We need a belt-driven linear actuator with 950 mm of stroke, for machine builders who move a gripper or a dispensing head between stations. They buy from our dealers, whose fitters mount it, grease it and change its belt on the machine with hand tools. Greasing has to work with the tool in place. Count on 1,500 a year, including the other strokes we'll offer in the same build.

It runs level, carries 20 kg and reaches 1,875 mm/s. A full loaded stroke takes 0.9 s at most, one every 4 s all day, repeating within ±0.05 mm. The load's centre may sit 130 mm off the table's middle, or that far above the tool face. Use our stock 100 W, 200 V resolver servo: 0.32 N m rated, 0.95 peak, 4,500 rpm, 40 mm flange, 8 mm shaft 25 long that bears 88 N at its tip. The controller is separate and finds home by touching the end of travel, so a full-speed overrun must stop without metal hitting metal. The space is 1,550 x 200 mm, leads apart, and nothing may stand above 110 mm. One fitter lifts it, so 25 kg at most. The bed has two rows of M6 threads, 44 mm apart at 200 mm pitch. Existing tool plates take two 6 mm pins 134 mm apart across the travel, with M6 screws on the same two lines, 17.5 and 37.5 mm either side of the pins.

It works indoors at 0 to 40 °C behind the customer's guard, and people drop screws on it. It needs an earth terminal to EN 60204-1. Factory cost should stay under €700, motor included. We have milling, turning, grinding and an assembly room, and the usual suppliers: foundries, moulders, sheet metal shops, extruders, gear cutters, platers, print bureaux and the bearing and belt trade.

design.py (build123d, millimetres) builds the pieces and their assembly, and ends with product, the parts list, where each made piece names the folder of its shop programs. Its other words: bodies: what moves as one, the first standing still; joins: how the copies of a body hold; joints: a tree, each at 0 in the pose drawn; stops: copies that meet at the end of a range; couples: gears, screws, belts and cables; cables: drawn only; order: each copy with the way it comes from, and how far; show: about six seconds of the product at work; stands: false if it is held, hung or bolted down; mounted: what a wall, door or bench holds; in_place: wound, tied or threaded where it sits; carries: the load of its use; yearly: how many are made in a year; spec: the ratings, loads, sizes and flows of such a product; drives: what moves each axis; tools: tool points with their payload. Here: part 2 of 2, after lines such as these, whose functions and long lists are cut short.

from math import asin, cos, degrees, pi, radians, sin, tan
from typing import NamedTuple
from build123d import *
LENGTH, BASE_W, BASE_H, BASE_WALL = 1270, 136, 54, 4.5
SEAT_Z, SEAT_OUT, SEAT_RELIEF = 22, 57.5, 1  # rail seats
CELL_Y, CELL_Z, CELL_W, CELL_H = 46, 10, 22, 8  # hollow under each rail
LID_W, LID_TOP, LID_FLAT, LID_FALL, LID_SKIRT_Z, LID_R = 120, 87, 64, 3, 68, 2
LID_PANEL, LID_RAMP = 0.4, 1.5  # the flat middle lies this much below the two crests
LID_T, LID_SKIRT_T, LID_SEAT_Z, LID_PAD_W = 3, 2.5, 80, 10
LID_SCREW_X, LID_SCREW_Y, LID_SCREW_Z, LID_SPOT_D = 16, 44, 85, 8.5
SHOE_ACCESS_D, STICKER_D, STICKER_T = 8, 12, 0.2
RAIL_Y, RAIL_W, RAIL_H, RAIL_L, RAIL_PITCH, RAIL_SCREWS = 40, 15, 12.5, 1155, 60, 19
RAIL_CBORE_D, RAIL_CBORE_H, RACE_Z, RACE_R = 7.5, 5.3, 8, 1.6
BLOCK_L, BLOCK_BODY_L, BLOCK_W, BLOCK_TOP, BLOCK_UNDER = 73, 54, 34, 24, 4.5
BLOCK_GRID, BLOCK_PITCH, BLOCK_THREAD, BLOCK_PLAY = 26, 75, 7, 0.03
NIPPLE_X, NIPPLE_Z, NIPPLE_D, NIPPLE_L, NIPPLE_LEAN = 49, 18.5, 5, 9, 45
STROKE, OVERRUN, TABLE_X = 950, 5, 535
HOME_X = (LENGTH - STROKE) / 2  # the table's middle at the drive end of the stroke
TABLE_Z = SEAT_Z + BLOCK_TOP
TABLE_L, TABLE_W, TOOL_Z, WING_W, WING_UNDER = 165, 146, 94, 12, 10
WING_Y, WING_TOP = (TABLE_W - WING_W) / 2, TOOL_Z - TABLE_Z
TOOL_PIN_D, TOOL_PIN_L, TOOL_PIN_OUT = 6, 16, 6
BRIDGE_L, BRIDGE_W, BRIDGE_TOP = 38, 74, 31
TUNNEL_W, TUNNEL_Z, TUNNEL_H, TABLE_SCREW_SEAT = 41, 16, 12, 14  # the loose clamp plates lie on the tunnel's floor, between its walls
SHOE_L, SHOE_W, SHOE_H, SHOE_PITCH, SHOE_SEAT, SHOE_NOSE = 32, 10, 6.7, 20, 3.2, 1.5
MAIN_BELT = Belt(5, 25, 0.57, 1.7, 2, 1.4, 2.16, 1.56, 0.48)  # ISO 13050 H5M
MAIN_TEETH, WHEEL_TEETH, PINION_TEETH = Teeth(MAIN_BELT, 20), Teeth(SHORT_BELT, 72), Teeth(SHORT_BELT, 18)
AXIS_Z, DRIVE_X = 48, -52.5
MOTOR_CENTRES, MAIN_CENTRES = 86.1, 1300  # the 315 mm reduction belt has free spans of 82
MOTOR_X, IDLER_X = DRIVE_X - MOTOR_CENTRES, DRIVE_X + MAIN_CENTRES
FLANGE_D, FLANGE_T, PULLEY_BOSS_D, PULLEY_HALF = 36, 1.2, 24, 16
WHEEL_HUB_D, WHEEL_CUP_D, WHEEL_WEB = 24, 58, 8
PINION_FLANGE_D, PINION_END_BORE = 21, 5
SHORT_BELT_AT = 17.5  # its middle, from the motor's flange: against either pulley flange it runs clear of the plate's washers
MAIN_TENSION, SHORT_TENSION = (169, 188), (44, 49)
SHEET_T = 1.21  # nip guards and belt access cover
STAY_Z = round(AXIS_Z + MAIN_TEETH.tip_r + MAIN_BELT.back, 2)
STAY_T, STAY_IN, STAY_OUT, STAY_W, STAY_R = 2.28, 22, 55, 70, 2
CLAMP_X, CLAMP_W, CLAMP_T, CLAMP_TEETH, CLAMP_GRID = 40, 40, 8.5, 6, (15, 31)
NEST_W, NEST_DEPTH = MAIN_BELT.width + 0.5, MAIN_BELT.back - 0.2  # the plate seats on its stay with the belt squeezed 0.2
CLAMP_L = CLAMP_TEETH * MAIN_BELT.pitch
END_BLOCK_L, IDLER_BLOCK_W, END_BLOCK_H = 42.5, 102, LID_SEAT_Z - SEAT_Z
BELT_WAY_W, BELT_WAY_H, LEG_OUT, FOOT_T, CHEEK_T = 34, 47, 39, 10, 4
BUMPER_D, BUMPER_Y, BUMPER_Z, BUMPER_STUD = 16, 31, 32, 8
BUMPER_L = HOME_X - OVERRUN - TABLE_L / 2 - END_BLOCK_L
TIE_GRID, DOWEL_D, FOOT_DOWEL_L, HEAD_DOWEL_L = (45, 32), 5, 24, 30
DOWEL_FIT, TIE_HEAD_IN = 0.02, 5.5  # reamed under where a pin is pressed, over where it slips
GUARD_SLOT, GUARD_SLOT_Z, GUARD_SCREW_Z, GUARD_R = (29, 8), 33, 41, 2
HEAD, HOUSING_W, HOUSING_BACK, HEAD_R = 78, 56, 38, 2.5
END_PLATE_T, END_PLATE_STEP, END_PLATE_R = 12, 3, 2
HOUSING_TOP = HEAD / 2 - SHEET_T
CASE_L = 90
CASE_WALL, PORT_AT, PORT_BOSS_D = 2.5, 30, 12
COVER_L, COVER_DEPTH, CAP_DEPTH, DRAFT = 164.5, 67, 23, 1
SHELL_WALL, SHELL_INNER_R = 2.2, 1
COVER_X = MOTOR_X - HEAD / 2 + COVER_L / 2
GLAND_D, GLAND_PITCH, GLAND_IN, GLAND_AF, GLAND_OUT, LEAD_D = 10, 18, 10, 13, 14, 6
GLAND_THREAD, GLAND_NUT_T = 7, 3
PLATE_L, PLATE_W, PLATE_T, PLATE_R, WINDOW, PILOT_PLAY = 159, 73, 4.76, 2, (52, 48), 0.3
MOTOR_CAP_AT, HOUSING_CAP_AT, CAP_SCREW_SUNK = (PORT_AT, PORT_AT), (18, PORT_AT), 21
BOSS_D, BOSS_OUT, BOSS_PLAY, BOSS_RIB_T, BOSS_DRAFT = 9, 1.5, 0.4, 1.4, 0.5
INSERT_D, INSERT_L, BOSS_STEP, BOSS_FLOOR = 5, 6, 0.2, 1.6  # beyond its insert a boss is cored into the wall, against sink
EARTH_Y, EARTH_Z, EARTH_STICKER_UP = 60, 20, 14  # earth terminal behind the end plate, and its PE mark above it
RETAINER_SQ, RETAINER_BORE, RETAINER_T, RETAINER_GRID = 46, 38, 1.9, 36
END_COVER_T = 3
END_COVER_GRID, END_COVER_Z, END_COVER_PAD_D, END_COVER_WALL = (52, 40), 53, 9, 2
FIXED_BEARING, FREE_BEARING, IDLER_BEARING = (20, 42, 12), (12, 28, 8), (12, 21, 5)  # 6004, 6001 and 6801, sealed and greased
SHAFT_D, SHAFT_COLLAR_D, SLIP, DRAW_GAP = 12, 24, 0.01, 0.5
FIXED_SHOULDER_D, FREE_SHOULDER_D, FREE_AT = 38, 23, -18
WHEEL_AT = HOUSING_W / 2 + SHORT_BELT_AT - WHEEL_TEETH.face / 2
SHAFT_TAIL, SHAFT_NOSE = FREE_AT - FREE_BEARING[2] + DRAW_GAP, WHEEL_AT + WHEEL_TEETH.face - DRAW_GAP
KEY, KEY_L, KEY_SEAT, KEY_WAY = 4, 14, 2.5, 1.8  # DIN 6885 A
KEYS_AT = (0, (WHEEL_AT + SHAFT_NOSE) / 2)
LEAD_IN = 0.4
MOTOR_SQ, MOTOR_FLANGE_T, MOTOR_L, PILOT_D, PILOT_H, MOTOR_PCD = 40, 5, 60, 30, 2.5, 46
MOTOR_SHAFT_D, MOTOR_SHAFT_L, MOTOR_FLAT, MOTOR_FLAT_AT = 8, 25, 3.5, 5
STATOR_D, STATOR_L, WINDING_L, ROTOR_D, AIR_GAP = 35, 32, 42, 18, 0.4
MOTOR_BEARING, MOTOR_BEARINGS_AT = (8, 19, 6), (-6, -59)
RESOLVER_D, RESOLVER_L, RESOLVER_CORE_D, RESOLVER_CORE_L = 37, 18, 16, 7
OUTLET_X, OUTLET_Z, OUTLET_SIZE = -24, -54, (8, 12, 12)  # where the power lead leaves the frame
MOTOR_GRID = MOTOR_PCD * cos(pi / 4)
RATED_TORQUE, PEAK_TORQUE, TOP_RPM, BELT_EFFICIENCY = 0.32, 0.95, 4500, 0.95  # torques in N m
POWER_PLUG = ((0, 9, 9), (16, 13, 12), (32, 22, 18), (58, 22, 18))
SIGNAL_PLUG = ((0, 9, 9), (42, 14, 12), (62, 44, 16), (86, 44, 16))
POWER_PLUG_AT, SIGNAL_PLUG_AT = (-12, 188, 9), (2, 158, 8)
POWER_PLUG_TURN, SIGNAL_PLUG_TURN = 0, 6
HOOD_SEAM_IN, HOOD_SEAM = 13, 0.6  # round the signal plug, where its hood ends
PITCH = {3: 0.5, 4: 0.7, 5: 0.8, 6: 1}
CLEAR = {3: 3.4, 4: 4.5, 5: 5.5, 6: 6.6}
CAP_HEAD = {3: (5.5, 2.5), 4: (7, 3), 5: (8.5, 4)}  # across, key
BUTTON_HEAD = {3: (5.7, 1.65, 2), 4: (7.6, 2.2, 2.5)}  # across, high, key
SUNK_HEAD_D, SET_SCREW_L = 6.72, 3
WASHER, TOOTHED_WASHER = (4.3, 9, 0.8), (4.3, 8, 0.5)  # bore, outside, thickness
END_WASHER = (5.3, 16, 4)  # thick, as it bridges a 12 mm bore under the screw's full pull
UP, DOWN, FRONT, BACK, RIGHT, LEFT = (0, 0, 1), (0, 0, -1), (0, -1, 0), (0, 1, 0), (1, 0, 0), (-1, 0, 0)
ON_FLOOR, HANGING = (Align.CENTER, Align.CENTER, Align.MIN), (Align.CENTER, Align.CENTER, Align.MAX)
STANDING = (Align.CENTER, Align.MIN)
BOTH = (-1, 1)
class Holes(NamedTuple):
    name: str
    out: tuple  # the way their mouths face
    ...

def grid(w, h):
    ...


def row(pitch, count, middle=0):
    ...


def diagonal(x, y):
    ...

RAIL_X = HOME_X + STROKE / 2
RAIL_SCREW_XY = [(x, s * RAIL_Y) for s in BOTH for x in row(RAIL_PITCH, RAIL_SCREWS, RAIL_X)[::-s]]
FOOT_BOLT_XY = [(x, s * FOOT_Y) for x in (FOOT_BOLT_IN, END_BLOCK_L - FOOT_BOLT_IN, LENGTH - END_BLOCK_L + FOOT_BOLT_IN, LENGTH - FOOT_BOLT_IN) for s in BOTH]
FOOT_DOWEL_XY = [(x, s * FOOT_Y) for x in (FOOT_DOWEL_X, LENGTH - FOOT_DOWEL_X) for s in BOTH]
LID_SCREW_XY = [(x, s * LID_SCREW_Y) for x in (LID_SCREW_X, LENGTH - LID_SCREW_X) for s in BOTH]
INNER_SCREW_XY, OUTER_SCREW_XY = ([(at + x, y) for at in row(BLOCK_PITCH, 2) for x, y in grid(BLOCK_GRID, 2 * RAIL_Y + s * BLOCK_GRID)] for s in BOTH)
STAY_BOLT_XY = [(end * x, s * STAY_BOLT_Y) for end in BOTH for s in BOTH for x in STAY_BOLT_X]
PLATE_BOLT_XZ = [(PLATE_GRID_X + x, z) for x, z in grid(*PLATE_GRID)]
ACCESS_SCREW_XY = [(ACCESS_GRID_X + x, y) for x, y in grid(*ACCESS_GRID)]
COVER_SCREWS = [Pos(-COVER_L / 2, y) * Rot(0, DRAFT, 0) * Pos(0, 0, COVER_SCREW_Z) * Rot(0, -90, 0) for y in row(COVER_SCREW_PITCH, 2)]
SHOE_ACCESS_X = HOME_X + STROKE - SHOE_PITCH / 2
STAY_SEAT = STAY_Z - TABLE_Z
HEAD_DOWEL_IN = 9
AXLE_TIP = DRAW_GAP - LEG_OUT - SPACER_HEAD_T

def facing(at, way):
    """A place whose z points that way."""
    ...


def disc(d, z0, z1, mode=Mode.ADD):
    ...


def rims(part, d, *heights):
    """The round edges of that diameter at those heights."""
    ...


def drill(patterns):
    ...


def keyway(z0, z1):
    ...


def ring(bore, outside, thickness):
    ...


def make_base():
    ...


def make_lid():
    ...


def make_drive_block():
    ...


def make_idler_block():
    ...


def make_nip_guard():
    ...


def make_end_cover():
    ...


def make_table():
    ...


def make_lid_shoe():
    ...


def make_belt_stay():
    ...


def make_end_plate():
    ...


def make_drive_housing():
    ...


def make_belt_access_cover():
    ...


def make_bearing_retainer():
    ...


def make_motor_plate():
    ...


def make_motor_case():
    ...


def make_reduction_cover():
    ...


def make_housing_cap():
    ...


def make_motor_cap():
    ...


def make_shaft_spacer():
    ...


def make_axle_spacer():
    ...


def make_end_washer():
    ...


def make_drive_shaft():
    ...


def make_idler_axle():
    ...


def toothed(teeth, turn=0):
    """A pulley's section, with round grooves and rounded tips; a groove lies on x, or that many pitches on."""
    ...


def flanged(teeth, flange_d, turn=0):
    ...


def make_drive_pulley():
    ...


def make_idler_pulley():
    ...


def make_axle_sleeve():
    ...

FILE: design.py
def make_reduction_pulley():
    length = WHEEL_TEETH.face
    with BuildPart() as pulley:
        extrude(toothed(WHEEL_TEETH), length, dir=UP)
        disc(WHEEL_CUP_D, WHEEL_WEB, length, Mode.SUBTRACT)
        disc(WHEEL_HUB_D, WHEEL_WEB, length)
        disc(SHAFT_D, 0, length, Mode.SUBTRACT)
        chamfer(rims(pulley, SHAFT_D, 0), LEAD_IN)
        keyway(0, length)
    return pulley.part


# Under the middle of the belt, two set screws sink below the grooves onto the motor shaft's flats
SET_SCREW_WAYS = (RIGHT, BACK)


def make_motor_pulley():
    """About its middle; the step in its bore stops on the tip of the motor's shaft."""
    half = PINION_TEETH.face / 2 + FLANGE_T
    with BuildPart() as pulley:
        add(flanged(PINION_TEETH, PINION_FLANGE_D, turn=0.5))
        disc(PINION_END_BORE, -half, half, Mode.SUBTRACT)
        disc(MOTOR_SHAFT_D, -half, MOTOR_SHAFT_L - SHORT_BELT_AT, Mode.SUBTRACT)
        chamfer(rims(pulley, MOTOR_SHAFT_D, -half), LEAD_IN)
        with Locations(*[facing((0, 0, 0), way) for way in SET_SCREW_WAYS]):
            disc(3, 0, PINION_FLANGE_D, Mode.SUBTRACT)
    return pulley.part


def make_clamp_plate():
    with BuildPart() as plate:
        with BuildSketch(Plane.XZ):
            Rectangle(CLAMP_L, CLAMP_T, align=(Align.CENTER, Align.MAX))
            with GridLocations(MAIN_BELT.pitch, 0, CLAMP_TEETH, 1):
                SlotOverall(2 * (MAIN_BELT.back + MAIN_BELT.groove_h), 2 * MAIN_BELT.groove_r, rotation=90, mode=Mode.SUBTRACT)
        extrude(amount=CLAMP_W / 2, both=True)
        Box(CLAMP_L, NEST_W, NEST_DEPTH, align=HANGING, mode=Mode.SUBTRACT)
        drill([Holes("clamp screws", UP, [(x, y, 0) for x, y in grid(*CLAMP_GRID)], 3, CLAMP_T)])
    return plate.part


def belt_loop(first, second, centres):
    """A toothed belt round two pulleys, the first at the origin and the second on +x; a tooth lies on -x."""
    belt, r0, r1 = first.belt, first.pitch_r, second.pitch_r
    lean = asin((r0 - r1) / centres)
    wrap, span = r0 * (pi / 2 + lean), centres * cos(lean)
    half = wrap + span + r1 * (pi / 2 - lean)
    count = round(2 * half / belt.pitch)

    def spot(s, depth):
        """s along the pitch line, depth inward from the land."""
        if s > half:
            x, y = spot(2 * half - s, depth)
            return x, -y
        turn = pi - min(s, wrap) / r0 - max(s - wrap - span, 0) / r1
        share = min(max((s - wrap) / span, 0), 1)
        r = r0 + (r1 - r0) * share - belt.cord - depth
        return centres * share + r * cos(turn), r * sin(turn)

    def stretch(s0, s1, depth=0, bulge=0):
        a, m, b = (Vector(spot(s, d)) for s, d in ((s0, depth), ((s0 + s1) / 2, depth + bulge), (s1, depth)))
        return Edge.make_line(a, b) if (m - (a + b) / 2).length < 0.005 else Edge.make_three_point_arc(a, m, b)

    ends, step = (-wrap, wrap, wrap + span, 2 * half - wrap - span, 2 * half - wrap), 2 * half / count
    back = Wire([stretch(s0, s1, -belt.back) for s0, s1 in zip(ends, ends[1:])])
    inside = Wire([edge for k in range(count) for edge in (stretch(k * step - belt.tooth_r, k * step + belt.tooth_r, bulge=belt.tooth_h),
                                                           stretch(k * step + belt.tooth_r, (k + 1) * step - belt.tooth_r))])
    with BuildPart() as loop:
        extrude(Plane.XY.offset(-belt.width / 2) * Face(back, [inside]), belt.width, dir=UP, clean=False)
    return loop.part


def make_main_belt():
    return belt_loop(MAIN_TEETH, MAIN_TEETH, MAIN_CENTRES)


def make_reduction_belt():
    return belt_loop(WHEEL_TEETH, PINION_TEETH, MOTOR_CENTRES)


def rail_section(play=0):
    with BuildSketch() as section:
        Rectangle(RAIL_W + 2 * play, RAIL_H + play, align=STANDING)
        with Locations(*[(s * RAIL_W / 2, z) for s in BOTH for z in (RACE_Z, RAIL_H)]):
            Circle(RACE_R - play, mode=Mode.SUBTRACT)
    return section.sketch


def make_guide_rail():
    with BuildPart() as rail:
        extrude(Plane.YZ * rail_section(), RAIL_L / 2, both=True)
        with Locations(*[(x, 0, RAIL_H) for x in row(RAIL_PITCH, RAIL_SCREWS)]):
            CounterBoreHole(CLEAR[4] / 2, RAIL_CBORE_D / 2, RAIL_CBORE_H, RAIL_H)
    return rail.part


def make_ball_block(lean=NIPPLE_LEAN):
    """lean: the way its elbow nipple is turned."""
    height = BLOCK_TOP - BLOCK_UNDER
    with BuildPart() as block:
        with Locations((0, 0, BLOCK_UNDER)):
            Box(BLOCK_L, BLOCK_W - 1, height - 1, align=ON_FLOOR)  # end caps and wipers
            chamfer(block.edges().filter_by(Axis.X).group_by(Axis.Z)[-1], 2)
            Box(BLOCK_BODY_L, BLOCK_W, height, align=ON_FLOOR)
        extrude(Plane.YZ * rail_section(BLOCK_PLAY), BLOCK_L, both=True, mode=Mode.SUBTRACT)
        with Locations(facing((0, 0, NIPPLE_Z), LEFT)):  # grease nipple
            disc(NIPPLE_D + 1, BLOCK_L / 2, BLOCK_L / 2 + 2)
            disc(NIPPLE_D, BLOCK_L / 2, NIPPLE_X + NIPPLE_D / 2)
        with Locations(Location((-NIPPLE_X, 0, NIPPLE_Z), (-lean, 0, 0))):
            disc(NIPPLE_D - 1.5, 0, NIPPLE_L)
        drill([Holes("table screws", UP, [(x, y, BLOCK_TOP) for x, y in grid(BLOCK_GRID, BLOCK_GRID)], 4, BLOCK_THREAD)])
    return block.part


def make_motor_frame():
    with BuildPart() as frame:
        with BuildSketch():
            RectangleRounded(MOTOR_SQ, MOTOR_SQ, 3)
            with PolarLocations(MOTOR_PCD / 2, 4, 45):
                Circle(CLEAR[4] / 2, mode=Mode.SUBTRACT)
        extrude(amount=-MOTOR_FLANGE_T)
        with BuildSketch(Plane.XY.offset(-MOTOR_FLANGE_T)) as body:
            Rectangle(MOTOR_SQ, MOTOR_SQ)
            chamfer(body.vertices(), 13.5)
        extrude(amount=MOTOR_FLANGE_T - MOTOR_L)
        with Locations((OUTLET_X, 0, OUTLET_Z)):
            Box(*OUTLET_SIZE, align=ON_FLOOR)
        disc(PILOT_D - 2 * SLIP, 0, PILOT_H)
        chamfer(rims(frame, PILOT_D - 2 * SLIP, PILOT_H), LEAD_IN)
        disc(STATOR_D, -(MOTOR_L + WINDING_L) / 2 - 1, -(MOTOR_L - WINDING_L) / 2 + 1, Mode.SUBTRACT)
        disc(MOTOR_SHAFT_D + 6, -MOTOR_L, PILOT_H, Mode.SUBTRACT)
        for z in MOTOR_BEARINGS_AT:
            disc(MOTOR_BEARING[1], z, z + MOTOR_BEARING[2], Mode.SUBTRACT)
    return frame.part


def make_motor_stator():
    with BuildPart() as stator:
        disc(STATOR_D - 2, -WINDING_L / 2, WINDING_L / 2)
        disc(ROTOR_D + 4, -WINDING_L / 2, WINDING_L / 2, Mode.SUBTRACT)
        fillet(stator.edges().filter_by(GeomType.CIRCLE), 2)
        disc(STATOR_D, -STATOR_L / 2, STATOR_L / 2)
        disc(ROTOR_D + 2 * AIR_GAP, -STATOR_L / 2, STATOR_L / 2, Mode.SUBTRACT)
    return stator.part


def make_motor_rotor():
    core = -MOTOR_L - (RESOLVER_L + RESOLVER_CORE_L) / 2
    with BuildPart() as rotor:
        disc(MOTOR_SHAFT_D - SLIP, core, MOTOR_SHAFT_L)
        chamfer(rims(rotor, MOTOR_SHAFT_D - SLIP, MOTOR_SHAFT_L), LEAD_IN)
        disc(MOTOR_SHAFT_D + 2, MOTOR_BEARINGS_AT[1] + MOTOR_BEARING[2] + BLOCK_PLAY, MOTOR_BEARINGS_AT[0] - BLOCK_PLAY)
        disc(ROTOR_D, -(MOTOR_L + STATOR_L) / 2, -(MOTOR_L - STATOR_L) / 2)  # magnets
        disc(RESOLVER_CORE_D, core, core + RESOLVER_CORE_L)
        with Locations((0, 0, MOTOR_FLAT_AT)), PolarLocations(MOTOR_FLAT, 2, 0, 180):
            Box(MOTOR_FLAT, MOTOR_SHAFT_D, MOTOR_SHAFT_L, align=(Align.MIN, Align.CENTER, Align.MIN), mode=Mode.SUBTRACT)
    return rotor.part


def make_motor_bearing():
    bore, outside, width = MOTOR_BEARING
    return ring(bore + BLOCK_PLAY, outside, width)


def make_resolver():
    with BuildPart() as resolver:
        disc(RESOLVER_D, -RESOLVER_L, 0)
        fillet(rims(resolver, RESOLVER_D, -RESOLVER_L), 2)
        disc(RESOLVER_CORE_D + 2 * AIR_GAP, 2 - RESOLVER_L, 0, Mode.SUBTRACT)
        disc(RESOLVER_D - 4, (RESOLVER_CORE_L - RESOLVER_L) / 2, 0, Mode.SUBTRACT)
    return resolver.part


def race_d(bearing):
    return bearing[0] + 0.32 * (bearing[1] - bearing[0])


def make_inner_ring(bearing):
    with BuildPart() as inner:
        add(ring(bearing[0], race_d(bearing), bearing[2]))
        chamfer(rims(inner, bearing[0], 0, bearing[2]), 0.3)
    return inner.part


def make_outer_ring(bearing):
    with BuildPart() as outer:
        add(ring(race_d(bearing) + 0.6, bearing[1], bearing[2]))
        chamfer(rims(outer, bearing[1], 0, bearing[2]), 0.3)
    return outer.part


def hexagon(across, z):
    with BuildSketch(Plane.XY.offset(z)) as outline:
        RegularPolygon(across / 2, 6, major_radius=False)
    return outline.sketch


def make_cap_screw(d, length):
    head, key = CAP_HEAD[d]
    with BuildPart() as screw:
        disc(d, -length, 0)
        disc(head, 0, d)
        chamfer(rims(screw, d, -length) + rims(screw, head, d), d / 10)
        extrude(hexagon(key, d), -0.55 * d, mode=Mode.SUBTRACT)
    return screw.part


def make_button_screw(d, length):
    head, high, key = BUTTON_HEAD[d]
    with BuildPart() as screw:
        with BuildSketch(Plane.XZ):
            with BuildLine():
                Polyline((0.21 * head, high), (0, high), (0, 0), (head / 2, 0), (head / 2, 0.15 * high))
                RadiusArc((0.21 * head, high), (head / 2, 0.15 * high), 0.55 * head)
            make_face()
        revolve()
        disc(d, -length, 0)
        chamfer(rims(screw, d, -length), d / 10)
        extrude(hexagon(key, high), -0.6 * high, mode=Mode.SUBTRACT)
    return screw.part


def make_insert():
    with BuildPart() as insert:
        disc(INSERT_D, -INSERT_L, 0)
        disc(4, -INSERT_L, 0, Mode.SUBTRACT)
    return insert.part


def make_sunk_screw(d, length):
    with BuildPart() as screw:
        Cone(d / 2, SUNK_HEAD_D / 2, (SUNK_HEAD_D - d) / 2, align=HANGING)
        disc(d, -length, 0)
        chamfer(rims(screw, d, -length), d / 10)
        extrude(hexagon(2, 0), -1.3, mode=Mode.SUBTRACT)
    return screw.part


def make_set_screw(d, length):
    with BuildPart() as screw:
        disc(d, -length, 0)
        chamfer(rims(screw, d, -length), d / 8)
        extrude(hexagon(d / 2, 0), -d / 2, mode=Mode.SUBTRACT)
    return screw.part


def make_dowel(d, length):
    with BuildPart() as pin:
        disc(d, 0, length)
        chamfer(rims(pin, d, 0, length), d / 10)
    return pin.part


def make_key():
    with BuildPart() as key:
        with BuildSketch(Plane.YZ):
            SlotOverall(KEY_L, KEY, rotation=90)
        extrude(amount=KEY)
    return key.part


def make_bumper():
    with BuildPart() as bumper:
        disc(BUMPER_D, 0, BUMPER_L)
        fillet(rims(bumper, BUMPER_D, BUMPER_L), 2)
        disc(4, -BUMPER_STUD, 0)
    return bumper.part


def make_sticker():
    with BuildPart() as sticker:
        disc(STICKER_D, 0, STICKER_T)
    return sticker.part


def make_gland():
    with BuildPart() as gland:
        disc(GLAND_AF - 1, 0, GLAND_OUT)
        fillet(rims(gland, GLAND_AF - 1, GLAND_OUT), 2.5)
        extrude(hexagon(GLAND_AF, 0), GLAND_NUT_T)
        extrude(hexagon(GLAND_AF, GLAND_NUT_T + 2), 5)
        disc(GLAND_D, -GLAND_THREAD, 0)
        disc(LEAD_D, -GLAND_THREAD, GLAND_OUT, Mode.SUBTRACT)
    return gland.part


def make_gland_nut():
    with BuildPart() as nut:
        extrude(hexagon(GLAND_AF, 0), GLAND_NUT_T)
        disc(GLAND_D, 0, GLAND_NUT_T, Mode.SUBTRACT)
    return nut.part


def make_plug(sections, columns, pitch, hooded=False):
    """A booted two-row plug along x, with a keyway in its shroud."""
    length, width, height = sections[-1]
    with BuildPart() as plug:
        for x, w, h in sections:
            with BuildSketch(Plane.YZ.offset(x)):
                RectangleRounded(w, h, 4)
        loft(ruled=True)
        with BuildSketch(Plane.YZ.offset(length)):
            RectangleRounded(width - 5, height - 5, 1.5)
            Rectangle(3, height / 2 - 1, align=STANDING)
            with GridLocations(pitch, pitch, columns, 2):
                Circle(pitch / 6, mode=Mode.SUBTRACT)
        extrude(amount=-7, mode=Mode.SUBTRACT)
        if hooded:
            with BuildSketch(Plane.YZ.offset(length - HOOD_SEAM_IN)):
                Rectangle(2 * width, 2 * height)
                RectangleRounded(width - 2 * HOOD_SEAM, height - 2 * HOOD_SEAM, 4 - HOOD_SEAM, mode=Mode.SUBTRACT)
            extrude(amount=HOOD_SEAM, mode=Mode.SUBTRACT)
    return plug.part


# ---------------------------------------------------------------- places
SIDE = HOUSING_W / 2
CASE_END = CASE_L - SIDE
ON_TABLE = Location((TABLE_X, 0, TABLE_Z))
TABLE_ENDS = [Location((TABLE_X, 0, STAY_Z), (0, 0, turn)) for turn in (180, 0)]
END_BLOCKS = [Location((0, 0, SEAT_Z)), Location((LENGTH, 0, SEAT_Z), (0, 0, 180))]
DRIVE_AXIS, IDLER_AXIS = (facing((x, 0, AXIS_Z), FRONT) for x in (DRIVE_X, IDLER_X))
MOTOR_FACE, PLATE_FACE = (facing((x, -SIDE, AXIS_Z), FRONT) for x in (MOTOR_X, COVER_X))
HOUSING_END, MOTOR_END = facing((DRIVE_X, SIDE, AXIS_Z), BACK), facing((MOTOR_X, CASE_END, AXIS_Z), BACK)
CAP_BOSSES = [end * facing((x, -y, -BOSS_OUT), DOWN) for end, at in ((HOUSING_END, HOUSING_CAP_AT), (MOTOR_END, MOTOR_CAP_AT)) for x, y in diagonal(*at)]
GUARDS = [place * facing((END_BLOCK_L, 0, -SEAT_Z), RIGHT) for place in END_BLOCKS]
ACCESS_FACE = Location((DRIVE_X, 0, AXIS_Z + HOUSING_TOP))
EARTH_POINT = facing((-END_PLATE_T, EARTH_Y, EARTH_Z), LEFT)
GLANDS = [MOTOR_END * Pos(HEAD / 2, y, 0) * Rot(0, -DRAFT, 0) * facing((0, 0, GLAND_IN), RIGHT) for y in row(GLAND_PITCH, 2)]
PLUGS = [Location(POWER_PLUG_AT, (0, 0, POWER_PLUG_TURN)), Location(SIGNAL_PLUG_AT, (0, 0, SIGNAL_PLUG_TURN))]
IDLER_BEARINGS_AT = (-PULLEY_HALF, PULLEY_HALF - IDLER_BEARING[2])
SHAFT_ENDS = [DRIVE_AXIS * facing((0, 0, SHAFT_TAIL - DRAW_GAP), DOWN), DRIVE_AXIS * Pos(0, 0, SHAFT_NOSE + DRAW_GAP), IDLER_AXIS * facing((0, 0, AXLE_TIP - DRAW_GAP), DOWN)]

if __name__ == "__main__":
    rail, ball_block, stay, clamp = make_guide_rail(), make_ball_block(), make_belt_stay(), make_clamp_plate()
    key, bumper, washer, end_washer, button = make_key(), make_bumper(), ring(*WASHER), make_end_washer(), make_button_screw(3, 8)
    m3x10, m4x10, m4x12, m4x16, m4x20 = (make_cap_screw(*size) for size in ((3, 10), (4, 10), (4, 12), (4, 16), (4, 20)))
    m5x12, m5x20, m5x60 = (make_cap_screw(5, length) for length in (12, 20, 60))
    assembly = Compound(children=[
        Location() * make_base(),  # Base-1
        Location((0, 0, LID_SEAT_Z)) * make_lid(),  # Lid-1
        *[Location((x, y, LID_SCREW_Z)) * make_button_screw(4, 12) for x, y in LID_SCREW_XY],  # Lid screw
        Location((SHOE_ACCESS_X, 0, LID_TOP - LID_PANEL)) * make_sticker(),  # Access sticker-1
        facing((LENGTH, 0, 0), RIGHT) * make_end_cover(),  # End cover-1
        *[facing((LENGTH + END_COVER_T, y, END_COVER_Z + z), RIGHT) * make_sunk_screw(3, 10) for y, z in grid(*END_COVER_GRID)],  # End cover screw
        *[Location((RAIL_X, s * RAIL_Y, SEAT_Z)) * rail for s in BOTH],  # Guide rail
        *[Location((x, y, SEAT_Z + RAIL_H - RAIL_CBORE_H)) * m4x16 for x, y in RAIL_SCREW_XY],  # Rail screw
        END_BLOCKS[0] * make_drive_block(),  # Drive block-1
        END_BLOCKS[1] * make_idler_block(),  # Idler block-1
        *[Location((x, y, CELL_Z - CELL_H / 2)) * make_dowel(DOWEL_D, FOOT_DOWEL_L) for x, y in FOOT_DOWEL_XY],  # Foot dowel
        *[Location((x, y, SEAT_Z + FOOT_T)) * m5x20 for x, y in FOOT_BOLT_XY],  # Foot bolt
        *[place * facing((END_BLOCK_L, s * BUMPER_Y, BUMPER_Z), RIGHT) * bumper for place in END_BLOCKS for s in BOTH],  # Bumper
        *[place * make_nip_guard() for place in GUARDS],  # Nip guard
        *[place * Pos(y, GUARD_SCREW_Z, SHEET_T) * button for place in GUARDS for y in row(TIE_GRID[0], 2)],  # Guard screw

        *[Location((TABLE_X, 0, SEAT_Z), (0, 0, turn)) * Pos(-BLOCK_PITCH / 2, RAIL_Y) * ball_block for turn in (180, 0)],  # Ball block
        *[Location((TABLE_X, 0, SEAT_Z), (0, 0, turn)) * Pos(-BLOCK_PITCH / 2, -RAIL_Y) * make_ball_block(-NIPPLE_LEAN) for turn in (180, 0)],  # Turned ball block
        ON_TABLE * make_table(),  # Table-1
        *[ON_TABLE * Pos(x, y, TABLE_SCREW_SEAT) * m4x20 for x, y in INNER_SCREW_XY + OUTER_SCREW_XY],  # Table screw
        *[ON_TABLE * Pos(0, s * WING_Y, WING_TOP + TOOL_PIN_OUT - TOOL_PIN_L) * make_dowel(TOOL_PIN_D, TOOL_PIN_L) for s in BOTH],  # Tool pin
        ON_TABLE * Pos(0, 0, BRIDGE_TOP) * make_lid_shoe(),  # Lid shoe-1
        *[ON_TABLE * Pos(x, 0, BRIDGE_TOP + SHOE_SEAT) * m3x10 for x in row(SHOE_PITCH, 2)],  # Shoe screw
        *[end * Pos(STAY_IN, 0, 0) * stay for end in TABLE_ENDS],  # Belt stay
        *[ON_TABLE * Pos(x, y, STAY_SEAT + STAY_T) * washer for x, y in STAY_BOLT_XY],  # Stay washer
        *[ON_TABLE * Pos(x, y, STAY_SEAT + STAY_T + WASHER[2]) * m4x12 for x, y in STAY_BOLT_XY],  # Stay bolt
        *[end * Pos(CLAMP_X, 0, 0) * clamp for end in TABLE_ENDS],  # Clamp plate
        *[end * Pos(CLAMP_X + x, y, STAY_T) * m3x10 for end in TABLE_ENDS for x, y in grid(*CLAMP_GRID)],  # Clamp screw
        DRIVE_AXIS * make_main_belt(),  # Main belt-1

        IDLER_AXIS * make_idler_axle(),  # Idler axle-1
        IDLER_AXIS * make_idler_pulley(),  # Idler pulley-1
        *[IDLER_AXIS * Pos(0, 0, z) * make_inner_ring(IDLER_BEARING) for z in IDLER_BEARINGS_AT],  # Idler bearing inner
        *[IDLER_AXIS * Pos(0, 0, z) * make_outer_ring(IDLER_BEARING) for z in IDLER_BEARINGS_AT],  # Idler bearing outer
        IDLER_AXIS * Pos(0, 0, IDLER_BEARING[2] - PULLEY_HALF) * make_axle_sleeve(),  # Axle sleeve-1
        IDLER_AXIS * Pos(0, 0, -LEG_OUT) * make_axle_spacer(),  # Axle spacer-1

        facing((-END_PLATE_T, 0, AXIS_Z), RIGHT) * make_end_plate(),  # End plate-1
        EARTH_POINT * ring(*TOOTHED_WASHER),  # Earth washer-1
        EARTH_POINT * Pos(0, 0, TOOTHED_WASHER[2]) * make_button_screw(4, 8),  # Earth screw-1
        EARTH_POINT * Pos(0, -EARTH_STICKER_UP, 0) * make_sticker(),  # Earth sticker-1
        Location((DRIVE_X, 0, AXIS_Z)) * make_drive_housing(),  # Drive housing-1
        *[facing((-END_PLATE_T - HEAD_DOWEL_IN, y, AXIS_Z), RIGHT) * make_dowel(DOWEL_D, HEAD_DOWEL_L) for y in row(TIE_GRID[0], 2)],  # Head dowel
        *[facing((END_BLOCK_L - TIE_HEAD_IN, y, AXIS_Z + z), RIGHT) * m5x60 for y, z in grid(*TIE_GRID)],  # Tie screw
        ACCESS_FACE * make_belt_access_cover(),  # Belt access cover-1
        *[ACCESS_FACE * Pos(x, y, SHEET_T) * button for x, y in ACCESS_SCREW_XY],  # Access screw
        DRIVE_AXIS * make_drive_shaft(),  # Drive shaft-1
        *[DRIVE_AXIS * Pos(SHAFT_D / 2 - KEY_SEAT, 0, z) * key for z in KEYS_AT],  # Key
        DRIVE_AXIS * make_drive_pulley(),  # Drive pulley-1
        DRIVE_AXIS * Pos(0, 0, FREE_AT) * make_shaft_spacer(),  # Shaft spacer-1
        DRIVE_AXIS * Pos(0, 0, PULLEY_HALF) * make_inner_ring(FIXED_BEARING),  # Fixed bearing inner-1
        DRIVE_AXIS * Pos(0, 0, PULLEY_HALF) * make_outer_ring(FIXED_BEARING),  # Fixed bearing outer-1
        DRIVE_AXIS * Pos(0, 0, FREE_AT - FREE_BEARING[2]) * make_inner_ring(FREE_BEARING),  # Free bearing inner-1
        DRIVE_AXIS * Pos(0, 0, FREE_AT - FREE_BEARING[2]) * make_outer_ring(FREE_BEARING),  # Free bearing outer-1
        DRIVE_AXIS * Pos(0, 0, SIDE) * make_bearing_retainer(),  # Bearing retainer-1
        *[DRIVE_AXIS * Pos(x, y, SIDE + RETAINER_T) * button for x, y in grid(RETAINER_GRID, RETAINER_GRID)],  # Retainer screw
        DRIVE_AXIS * Pos(0, 0, WHEEL_AT) * make_reduction_pulley(),  # Reduction pulley-1
        *[end * end_washer for end in SHAFT_ENDS],  # End washer
        *[end * Pos(0, 0, END_WASHER[2]) * m5x12 for end in SHAFT_ENDS],  # End screw
        DRIVE_AXIS * Pos(0, 0, SIDE + SHORT_BELT_AT) * Rot(0, 0, 180) * make_reduction_belt(),  # Reduction belt-1

        PLATE_FACE * make_motor_plate(),  # Motor plate-1
        *[DRIVE_AXIS * Pos(x, y, SIDE + PLATE_T) * washer for x, y in PLATE_BOLT_XZ],  # Plate washer
        *[DRIVE_AXIS * Pos(x, y, SIDE + PLATE_T + WASHER[2]) * m4x16 for x, y in PLATE_BOLT_XZ],  # Plate bolt
        MOTOR_FACE * make_motor_frame(),  # Motor frame-1
        MOTOR_FACE * Pos(0, 0, -MOTOR_L / 2) * make_motor_stator(),  # Motor stator-1
        MOTOR_FACE * make_motor_rotor(),  # Motor rotor-1
        *[MOTOR_FACE * Pos(0, 0, z) * make_motor_bearing() for z in MOTOR_BEARINGS_AT],  # Motor bearing
        MOTOR_FACE * Pos(0, 0, -MOTOR_L) * make_resolver(),  # Resolver-1
        *[MOTOR_FACE * facing((x, y, -MOTOR_FLANGE_T), DOWN) * m4x10 for x, y in grid(MOTOR_GRID, MOTOR_GRID)],  # Motor screw
        MOTOR_FACE * Pos(0, 0, SHORT_BELT_AT) * make_motor_pulley(),  # Motor pulley-1
        *[MOTOR_FACE * facing((0, 0, SHORT_BELT_AT), way) * Pos(0, 0, MOTOR_FLAT + SET_SCREW_L) * make_set_screw(3, SET_SCREW_L) for way in SET_SCREW_WAYS],  # Set screw
        facing((MOTOR_X, -SIDE, AXIS_Z), BACK) * make_motor_case(),  # Motor case-1
        *[MOTOR_FACE * Pos(x, -y, PLATE_T) * m4x16 for x, y in diagonal(PORT_AT, PORT_AT)],  # Case screw

        PLATE_FACE * make_reduction_cover(),  # Reduction cover-1
        *[PLATE_FACE * place * button for place in COVER_SCREWS],  # Cover screw
        HOUSING_END * make_housing_cap(),  # Housing cap-1
        MOTOR_END * make_motor_cap(),  # Motor cap-1
        *[place * make_insert() for place in CAP_BOSSES],  # Cap insert
        *[DRIVE_AXIS * Pos(x, y, SIDE - CAP_SCREW_SUNK) * make_cap_screw(4, 40) for x, y in diagonal(*HOUSING_CAP_AT)],  # Cap screw
        *[MOTOR_FACE * Pos(x, y, PLATE_T) * make_cap_screw(4, 100) for x, y in diagonal(*MOTOR_CAP_AT)],  # Long cap screw
        *[place * make_gland() for place in GLANDS],  # Cable gland
        *[place * Pos(0, 0, -SHELL_WALL - GLAND_NUT_T) * make_gland_nut() for place in GLANDS],  # Gland nut
        PLUGS[0] * make_plug(POWER_PLUG, 2, 6),  # Motor plug-1
        PLUGS[1] * make_plug(SIGNAL_PLUG, 8, 4, hooded=True),  # Resolver plug-1
    ])


# ---------------------------------------------------------------- product
def copies(name, last, first=1):
    return [f"{name}-{k}" for k in range(first, last + 1)]


def put(names, way, travel):
    return {"put": [names] if isinstance(names, str) else names, "from": way, "travel": travel}


def rings(bearing, k=1):
    return [f"{bearing} bearing inner-{k}", f"{bearing} bearing outer-{k}"]


def made(material, finish, *names, **more):
    return {name: {"folder": name.lower().replace(" ", "_"), "material": material, "finish": finish, **more} for name in names}


def bought(part, *names, **more):
    return {name: {"bought": part, **more} for name in names}


def thread(male, d, pitch, start, end):
    return {"male": male, "d": d, "pitch": pitch, "from": start, "to": end}


def lead(start, gland, plug, *between):
    """From its place on the motor through its gland to its plug."""
    inner, outer = ((gland * Pos(0, 0, z)).position for z in (-GLAND_THREAD, GLAND_OUT))
    way = tuple((outer - inner).normalized())
    points = [*[(tuple((MOTOR_FACE * Pos(at)).position), BACK) for at in start], (tuple(inner), way), (tuple(outer), way),
              *between, (tuple(plug.position), tuple(plug.x_axis.direction))]
    return {"d": LEAD_D, "finish": "black rubber", "through": [["frame", at, heading] for at, heading in points]}


SERVO = "AC servo motor 200 V 100 W, 0.32 N m at 3000 rpm, 4500 rpm at most, 40 mm flange, 88 N radial at the shaft's tip, with resolver"
GUIDE = "linear guide size 15, rail 15 x 12.5 x 1155 with two long ball blocks, C 16 kN each, and elbow grease nipples at their outer ends, turned to one side"
IDLER = "toothed idler 20-5M-25, ISO 13050, flanged, with two sealed ball bearings and sleeve, bore 12"
BLUE, SILVER = "#6d9fb2 plastic", "aluminium"
TRAVEL = (HOME_X - TABLE_X, HOME_X + STROKE - TABLE_X)
TRAVEL_A_TURN = MAIN_TEETH.count * MAIN_BELT.pitch * PINION_TEETH.count / WHEEL_TEETH.count
THRUST = BELT_EFFICIENCY * 2000 * pi / TRAVEL_A_TURN  # N at the table for each N m of the motor
LOCKED = " with locking patch"
MOTOR_PARTS = ["Motor frame-1", "Motor stator-1", "Motor rotor-1", *copies("Motor bearing", 2), "Resolver-1"]
IDLER_PARTS = ["Idler pulley-1", *rings("Idler", 1), *rings("Idler", 2), "Axle sleeve-1"]

product = {
    "name": "Belt-driven single-axis robot, 950 mm stroke",
    "yearly": 1500,  # an estimate, over all strokes of this size
    "pieces": {
        **made("aluminium 6063-T6", SILVER, "Base", "Lid", "Motor case"),
        **made("aluminium 6061-T6", SILVER, "Table", "Drive block", "Idler block", "Drive housing", "End plate"),
        **made("steel C45", "blackened steel", "Drive shaft", "Idler axle"),
        **made("free-cutting steel 11SMnPb30", "blackened steel", "Shaft spacer", "Axle spacer", "End washer"),
        **made("steel DC01", "zinc steel", "Belt stay", "Bearing retainer", "Belt access cover", "Nip guard"),
        **made("mild steel S235", "zinc steel", "Motor plate"),
        **made("acetal (POM)", "white plastic", "Lid shoe"),
        **made("ABS V0", BLUE, "Reduction cover", "Housing cap", "Motor cap", "End cover"),
        **bought(GUIDE, "Guide rail", material="steel", finish="steel", grams=1444),
        **bought(GUIDE, "Ball block", "Turned ball block", material="steel", finish="steel", grams=200,
                 threads=[thread(False, 4, PITCH[4], (x, y, BLOCK_TOP), (x, y, BLOCK_TOP - BLOCK_THREAD)) for x, y in grid(BLOCK_GRID, BLOCK_GRID)]),
        **bought(SERVO, "Motor frame", material="aluminium", finish="black paint", grams=100),
        **bought(SERVO, "Motor stator", material="steel", finish="copper", grams=210),
        **bought(SERVO, "Motor rotor", material="steel", finish="steel", grams=100),
        **bought(SERVO, "Motor bearing", material="steel", finish="steel", grams=8),
        **bought(SERVO, "Resolver", material="steel", finish="dark grey paint", grams=75),
        **bought("timing belt 5M, 25 wide, glass cord, open length", "Main belt", material="rubber CR", finish="black rubber", grams=270),
        **bought("timing belt 315-3M-20, glass cord", "Reduction belt", material="rubber CR", finish="black rubber", grams=16),
        **bought("timing pulley 20-5M-25, ISO 13050, flanged, bore 12 H7 with keyway", "Drive pulley", material="steel", finish="blackened steel", grams=131),
        **bought("timing pulley 72-3M-20, ISO 13050, bore 12 H7 with keyway", "Reduction pulley", material="aluminium", finish=SILVER, grams=116),

        **bought("timing pulley 18-3M-20, ISO 13050, flanged, bore 8 H7, tapped for two set screws", "Motor pulley", material="steel", finish="blackened steel", grams=27,
                 threads=[thread(False, 3, PITCH[3], tuple(Vector(way) * PINION_TEETH.tip_r), tuple(Vector(way) * MOTOR_SHAFT_D / 2)) for way in SET_SCREW_WAYS]),
        **bought(IDLER, "Idler pulley", material="aluminium", finish=SILVER, grams=31),
        **bought(IDLER, "Idler bearing inner", material="steel", finish="steel", grams=2),
        **bought(IDLER, "Idler bearing outer", material="steel", finish="steel", grams=4),
        **bought(IDLER, "Axle sleeve", material="steel", finish="steel", grams=10),
        **bought("belt clamp plate 5M for 25 wide, six grooves, tapped 4 x M3", "Clamp plate", material="aluminium", finish=SILVER, grams=19,
                 threads=[thread(False, 3, PITCH[3], (x, y, 0), (x, y, -CLAMP_T)) for x, y in grid(*CLAMP_GRID)]),
        **bought("urethane bumper 16 x 30, 90 Shore A, with M4 stud", "Bumper", material="TPU", finish="black rubber", grams=8,
                 threads=[thread(True, 4, PITCH[4], (0, 0, 0), (0, 0, -BUMPER_STUD))]),
        **bought("BEARING 6004", "Fixed bearing inner", "Fixed bearing outer"),
        **bought("BEARING 6001", "Free bearing inner", "Free bearing outer"),
        **bought("parallel key DIN 6885 A 4 x 4 x 14", "Key", material="steel", finish="steel", grams=1.7),
        **bought("ISO2338 5x24", "Foot dowel"),
        **bought("ISO2338 5x30", "Head dowel"),
        **bought("ISO2338 6x16", "Tool pin"),
        **bought("ISO4762 M3x10" + LOCKED, "Shoe screw", "Clamp screw"),
        **bought("ISO4762 M4x10" + LOCKED, "Motor screw"),
        **bought("ISO4762 M4x12" + LOCKED, "Stay bolt"),
        **bought("ISO4762 M4x16", "Rail screw"),
        **bought("ISO4762 M4x16" + LOCKED, "Plate bolt", "Case screw"),
        **bought("ISO4762 M4x20" + LOCKED, "Table screw"),
        **bought("ISO4762 M4x40" + LOCKED, "Cap screw"),
        **bought("ISO4762 M4x100" + LOCKED, "Long cap screw"),
        **bought("ISO4762 M5x12" + LOCKED, "End screw"),
        **bought("ISO4762 M5x20", "Foot bolt"),
        **bought("ISO4762 M5x60", "Tie screw"),
        **bought("ISO7380 M3x8" + LOCKED, "Guard screw", "Retainer screw", "Access screw", "Cover screw", finish="zinc steel"),
        **bought("ISO7380 M4x8", "Earth screw"),
        **bought("ISO7380 M4x12", "Lid screw", finish="blackened steel"),
        **bought("ISO10642 M3x10", "End cover screw"),
        **bought("ISO4026 M3x3" + LOCKED, "Set screw"),
        **bought("ISO7089 M4", "Stay washer", "Plate washer"),
        **bought("toothed lock washer DIN 6797 A 4.3", "Earth washer", material="steel", finish="zinc steel", grams=0.1),
        **bought("INSERT M4x6", "Cap insert"),
        **bought("self-adhesive polyester dot 12 mm", "Access sticker", material="PET", finish=SILVER, grams=0.03),
        **bought("self-adhesive polyester dot 12 mm, printed PE", "Earth sticker", material="PET", finish="white plastic", grams=0.03),
        **bought("cable gland M10 x 1 with strain relief, for 4 to 6 mm", "Cable gland", material="PA6", finish="black plastic", grams=2,
                 threads=[thread(True, GLAND_D, 1, (0, 0, 0), (0, 0, -GLAND_THREAD))]),
        **bought("gland lock nut M10 x 1", "Gland nut", material="PA6", finish="black plastic", grams=0.3,
                 threads=[thread(False, GLAND_D, 1, (0, 0, GLAND_NUT_T), (0, 0, 0))]),
        **bought("keyed 4-pole motor plug 250 V 5 A with boot", "Motor plug", material="PA6", finish="black plastic", grams=18),
        **bought("keyed 16-pole signal plug with hood", "Resolver plug", material="PA6", finish="black plastic", grams=30),
    },
    "bodies": {
        "frame": ["Base-1"],
        "table": ["Table-1", "Lid shoe-1", *copies("Ball block", 2), *copies("Turned ball block", 2), *copies("Table screw", 16), *copies("Tool pin", 2), *copies("Shoe screw", 2),
                  *copies("Belt stay", 2), *copies("Stay washer", 8), *copies("Stay bolt", 8), *copies("Clamp plate", 2), *copies("Clamp screw", 8)],
        "drive shaft": ["Drive shaft-1", "Drive pulley-1", "Reduction pulley-1", "Fixed bearing inner-1", "Free bearing inner-1", *copies("Key", 2),
                        "Shaft spacer-1", *copies("End washer", 2), *copies("End screw", 2)],
        "idler": ["Idler pulley-1", *copies("Idler bearing outer", 2)],
        "rotor": ["Motor rotor-1", "Motor pulley-1", *copies("Set screw", 2)],
    },
    "joins": [
        *[[pin, "Base-1", "press"] for pin in copies("Foot dowel", 4)],
        *[[pin, "Drive housing-1", "press"] for pin in copies("Head dowel", 2)],
        *[[pin, "Table-1", "press"] for pin in copies("Tool pin", 2)],
        ["Fixed bearing inner-1", "Drive shaft-1", "press"],
        ["Axle spacer-1", "Idler block-1", "press"],
        *[[name, "Housing cap-1", "press"] for name in copies("Cap insert", 2)],  # knurled and set in hot
        *[[name, "Motor cap-1", "press"] for name in copies("Cap insert", 4, 3)],
        ["Access sticker-1", "Lid-1", "glue"],
        ["Earth sticker-1", "End plate-1", "glue"],
    ],
    "joints": [
        {"name": "travel", "type": "slide", "on": "frame", "moves": "table", "at": (TABLE_X, 0, TABLE_Z), "axis": RIGHT, "range": TRAVEL},
        {"name": "drive shaft", "type": "hinge", "on": "frame", "moves": "drive shaft", "at": (DRIVE_X, 0, AXIS_Z), "axis": BACK},
        {"name": "idler", "type": "hinge", "on": "frame", "moves": "idler", "at": (IDLER_X, 0, AXIS_Z), "axis": BACK},
        {"name": "rotor", "type": "hinge", "on": "frame", "moves": "rotor", "at": (MOTOR_X, 0, AXIS_Z), "axis": BACK},
    ],
    "stops": [
        {"joint": "travel", "at": TRAVEL[0] - OVERRUN, "between": ["Table-1", "Bumper-1"]},
        {"joint": "travel", "at": TRAVEL[1] + OVERRUN, "between": ["Table-1", "Bumper-3"]},
    ],
    "couples": [
        {"follows": "drive shaft", "drive": "travel", "ratio": degrees(1 / MAIN_TEETH.pitch_r), "between": ["Drive pulley-1", "Clamp plate-1"], "belt": "Main belt-1"},
        {"follows": "idler", "drive": "drive shaft", "ratio": 1, "between": ["Idler pulley-1", "Drive pulley-1"], "belt": "Main belt-1"},
        {"follows": "rotor", "drive": "drive shaft", "ratio": WHEEL_TEETH.count / PINION_TEETH.count, "between": ["Motor pulley-1", "Reduction pulley-1"], "belt": "Reduction belt-1"},
    ],
    # After the belts' losses the motor gives 76 N rated and 227 N peak. The controller sets its ramp from the carried mass
    # (6.2 m/s2 with 20 kg) and holds the motor to 0.67 N m, so the main belt pulls 160 N at most: at their least tension, its short run keeps 19 N at home
    # and the reduction belt's slack run 5 N
    "drives": [{"joint": "travel", "by": ["Motor stator-1", "Motor rotor-1"], "rated": round(RATED_TORQUE * THRUST), "peak": round(PEAK_TORQUE * THRUST),
                "speed": TOP_RPM * TRAVEL_A_TURN / 60, "brake": False}],
    "tools": [{"on": "Table-1", "at": (TABLE_X, 0, TOOL_Z), "payload_kg": 20}],
    "carries": [{"on": ["Table-1"], "newtons": 196}],
    # Supplies, all from the separate controller:
    #   motor: three phases, 200 V, 1.1 A rated and 3.3 A peak, from the servo amplifier through the 4-pole plug (U, V, W, earth)
    #     and the first lead, 4 x 0.5 mm2; the controller's fuse and the amplifier's overload trip protect lead and winding
    #   earth: the lead's earth core ends on the motor's frame; the installer's earth wire goes to the earth screw on the end plate,
    #     and bare threads, screw seats and joint faces bond the anodised pieces to it
    #   resolver: 7 V at 10 kHz, 50 mA, from the resolver converter through the signal plug and the second lead,
    #     three shielded pairs (excitation, sine, cosine)
    #   stop chain: 24 V, normally closed; it opens the motor contactor in the controller, whose break contacts short the windings
    #     as a dynamic brake, also after a trip or a loss of power: 20 kg stops from top speed in about 0.3 m
    # The body has no holding brake, fan, home switch or board: the table homes against the bumpers, which also take an overrun
    # at top speed. The side gaps leave table and belt open, so the robot works behind the installer's guard.
    "cables": [
        lead([(OUTLET_X, 0, OUTLET_Z), (OUTLET_X, 0, OUTLET_Z - RESOLVER_L)], GLANDS[0], PLUGS[0],
             ((-52, 92, 44), (0.4, 1, -0.7)), ((-38, 160, 12), (0.15, 1, -0.2))),
        lead([(LEAD_D, -GLAND_PITCH / 2, -MOTOR_L - RESOLVER_L)], GLANDS[1], PLUGS[1],
             ((-40, 92, 22), (0.6, 1, -0.4)), ((-24, 136, 10), (0.35, 1, -0.15))),
    ],
    "order": [
        {"put": ["Base-1"]},
        put(copies("Guide rail", 2), UP, 50),
        put(copies("Rail screw", 2 * RAIL_SCREWS), UP, 50),
        put(copies("Ball block", 2) + copies("Turned ball block", 2), LEFT, 600),
        put(copies("Foot dowel", 4), UP, 50),

        {"group": "shaft", "steps": [
            {"put": ["Drive shaft-1"]},
            put(rings("Fixed"), BACK, 60),
            put(copies("Key", 2), RIGHT, 15),
            put("Drive pulley-1", BACK, 50),
            put("Shaft spacer-1", BACK, 15),
            put(rings("Free"), BACK, 15),
            put("End washer-1", BACK, 15),
            put("End screw-1", BACK, 20),
        ]},
        {"group": "housing cap", "steps": [{"put": ["Housing cap-1"]}, put(copies("Cap insert", 2), FRONT, 15)]},
        {"group": "drive end", "steps": [
            {"put": ["Drive housing-1"]},
            put(copies("Head dowel", 2), RIGHT, 20),
            put("@shaft", FRONT, 70),
            put("Bearing retainer-1", FRONT, 35),
            put(copies("Retainer screw", 4), FRONT, 40),
            put("@housing cap", BACK, 15),
            put(copies("Cap screw", 2), FRONT, 90),
            put("End plate-1", RIGHT, 25),
            put("Drive block-1", RIGHT, 20),
            put(copies("Tie screw", 4), RIGHT, 85),
            put(copies("Bumper", 2), RIGHT, 25),
            put("Earth washer-1", LEFT, 90),
            put("Earth screw-1", LEFT, 90),
            put("Earth sticker-1", LEFT, 90),
        ]},
        put("@drive end", UP, 60),

        {"group": "idler end", "steps": [
            {"put": ["Idler block-1"]},
            put("Axle spacer-1", BACK, 40),
            put(IDLER_PARTS, RIGHT, 45),
            put("Idler axle-1", FRONT, 100),
            put("End washer-3", BACK, 25),
            put("End screw-3", BACK, 35),
            put(copies("Bumper", 4, 3), LEFT, 15),
        ]},
        put("@idler end", UP, 60),
        put(copies("Foot bolt", 8), UP, 75),

        {"group": "table", "steps": [{"put": ["Table-1"]}, put(copies("Tool pin", 2), UP, 20)]},
        put("@table", UP, 50),
        put(copies("Table screw", 16), UP, 60),
        # The belt's ends are laid in the clamp plates' grooves; the screws lift the plates 0.5 off the tunnel's floor
        put(copies("Clamp plate", 2), UP, 45),
        {"put": ["Main belt-1"], "in_place": "threaded"},
        put(copies("Belt stay", 2), UP, 40),
        put(copies("Clamp screw", 8), UP, 45),
        # The guards go over the slack belt by their slits, and slide along it to their blocks
        put("Nip guard-1", RIGHT, 40),
        put(copies("Guard screw", 2), RIGHT, 40),
        put("Nip guard-2", LEFT, 40),
        put(copies("Guard screw", 4, 3), LEFT, 40),
        put(copies("Stay washer", 8), UP, 35),
        put(copies("Stay bolt", 8), UP, 45),

        {"group": "motor", "steps": [
            {"put": MOTOR_PARTS},
            put("Motor pulley-1", FRONT, 30),
            put("Set screw-1", RIGHT, 20),
            put("Set screw-2", UP, 20),
            put("Motor plate-1", FRONT, 50),
            put(copies("Motor screw", 4), BACK, 90),
            put("Motor case-1", BACK, 85),
            put(copies("Case screw", 2), FRONT, 60),
        ]},
        put("@motor", FRONT, 140),
        put(copies("Plate washer", 4), FRONT, 45),
        put(copies("Plate bolt", 4), FRONT, 60),
        {"put": ["Reduction belt-1"], "in_place": "wound"},  # endless: hung slack on the motor pulley, and the large pulley slid into it
        put("Reduction pulley-1", FRONT, 40),
        put("End washer-2", FRONT, 20),
        put("End screw-2", FRONT, 30),
        {"group": "motor cap", "steps": [
            {"put": ["Motor cap-1"]},
            put(copies("Cap insert", 4, 3), FRONT, 15),
            put(copies("Cable gland", 2), tuple(GLANDS[0].z_axis.direction), 15),
            {"put": copies("Gland nut", 2), "path": [tuple(GLANDS[0].z_axis.direction * -10), (0, -25, 0)]},  # with their nuts on, the glands slide in from the rim
        ]},
        put("@motor cap", BACK, 25),
        put(copies("Long cap screw", 2), FRONT, 140),
        put("Reduction cover-1", FRONT, 50),
        put(copies("Cover screw", 2), tuple((PLATE_FACE * COVER_SCREWS[0]).z_axis.direction), 15),
        put("Belt access cover-1", UP, 80),
        put(copies("Access screw", 4), UP, 20),
        put(["Motor plug-1", "Resolver plug-1"], UP, 30),  # they come on the motor's leads

        put("Lid shoe-1", UP, 30),
        put(copies("Shoe screw", 2), UP, 35),
        put("Lid-1", RIGHT, LENGTH + 5),
        put(copies("Lid screw", 4), UP, 20),
        put("Access sticker-1", UP, 10),
        put("End cover-1", RIGHT, 15),
        put(copies("End cover screw", 4), RIGHT, 15),
    ],
    "show": [
        {"move": {"travel": TRAVEL[0]}, "seconds": 1.2},
        {"move": {"travel": TRAVEL[1]}, "seconds": 1.8},
        {"move": {"travel": TRAVEL[1] - STROKE / 4}, "seconds": 0.8},
        {"move": {"travel": TRAVEL[0] + STROKE / 4}, "seconds": 1.2},
        {"move": {"travel": 0}, "seconds": 1},
    ],
    "stands": False,
    "mounted": ["Base-1"],
    "spec": {
        "size": [1450.5, None, None],
        "grams": 20300,  # an estimate
        "volts": 200,
        "watts": 100,
        "loads": [{"on": "Idler axle-1", "newtons": 2 * MAIN_TENSION[1], "way": LEFT, "at": (IDLER_X, 0, AXIS_Z)},
                  {"on": "Drive shaft-1", "newtons": 2 * MAIN_TENSION[1], "way": RIGHT, "at": (DRIVE_X, 0, AXIS_Z)},
                  {"on": "Motor pulley-1", "newtons": 2 * SHORT_TENSION[1], "way": RIGHT, "at": (MOTOR_X, -SIDE - SHORT_BELT_AT, AXIS_Z)}],
    },
}
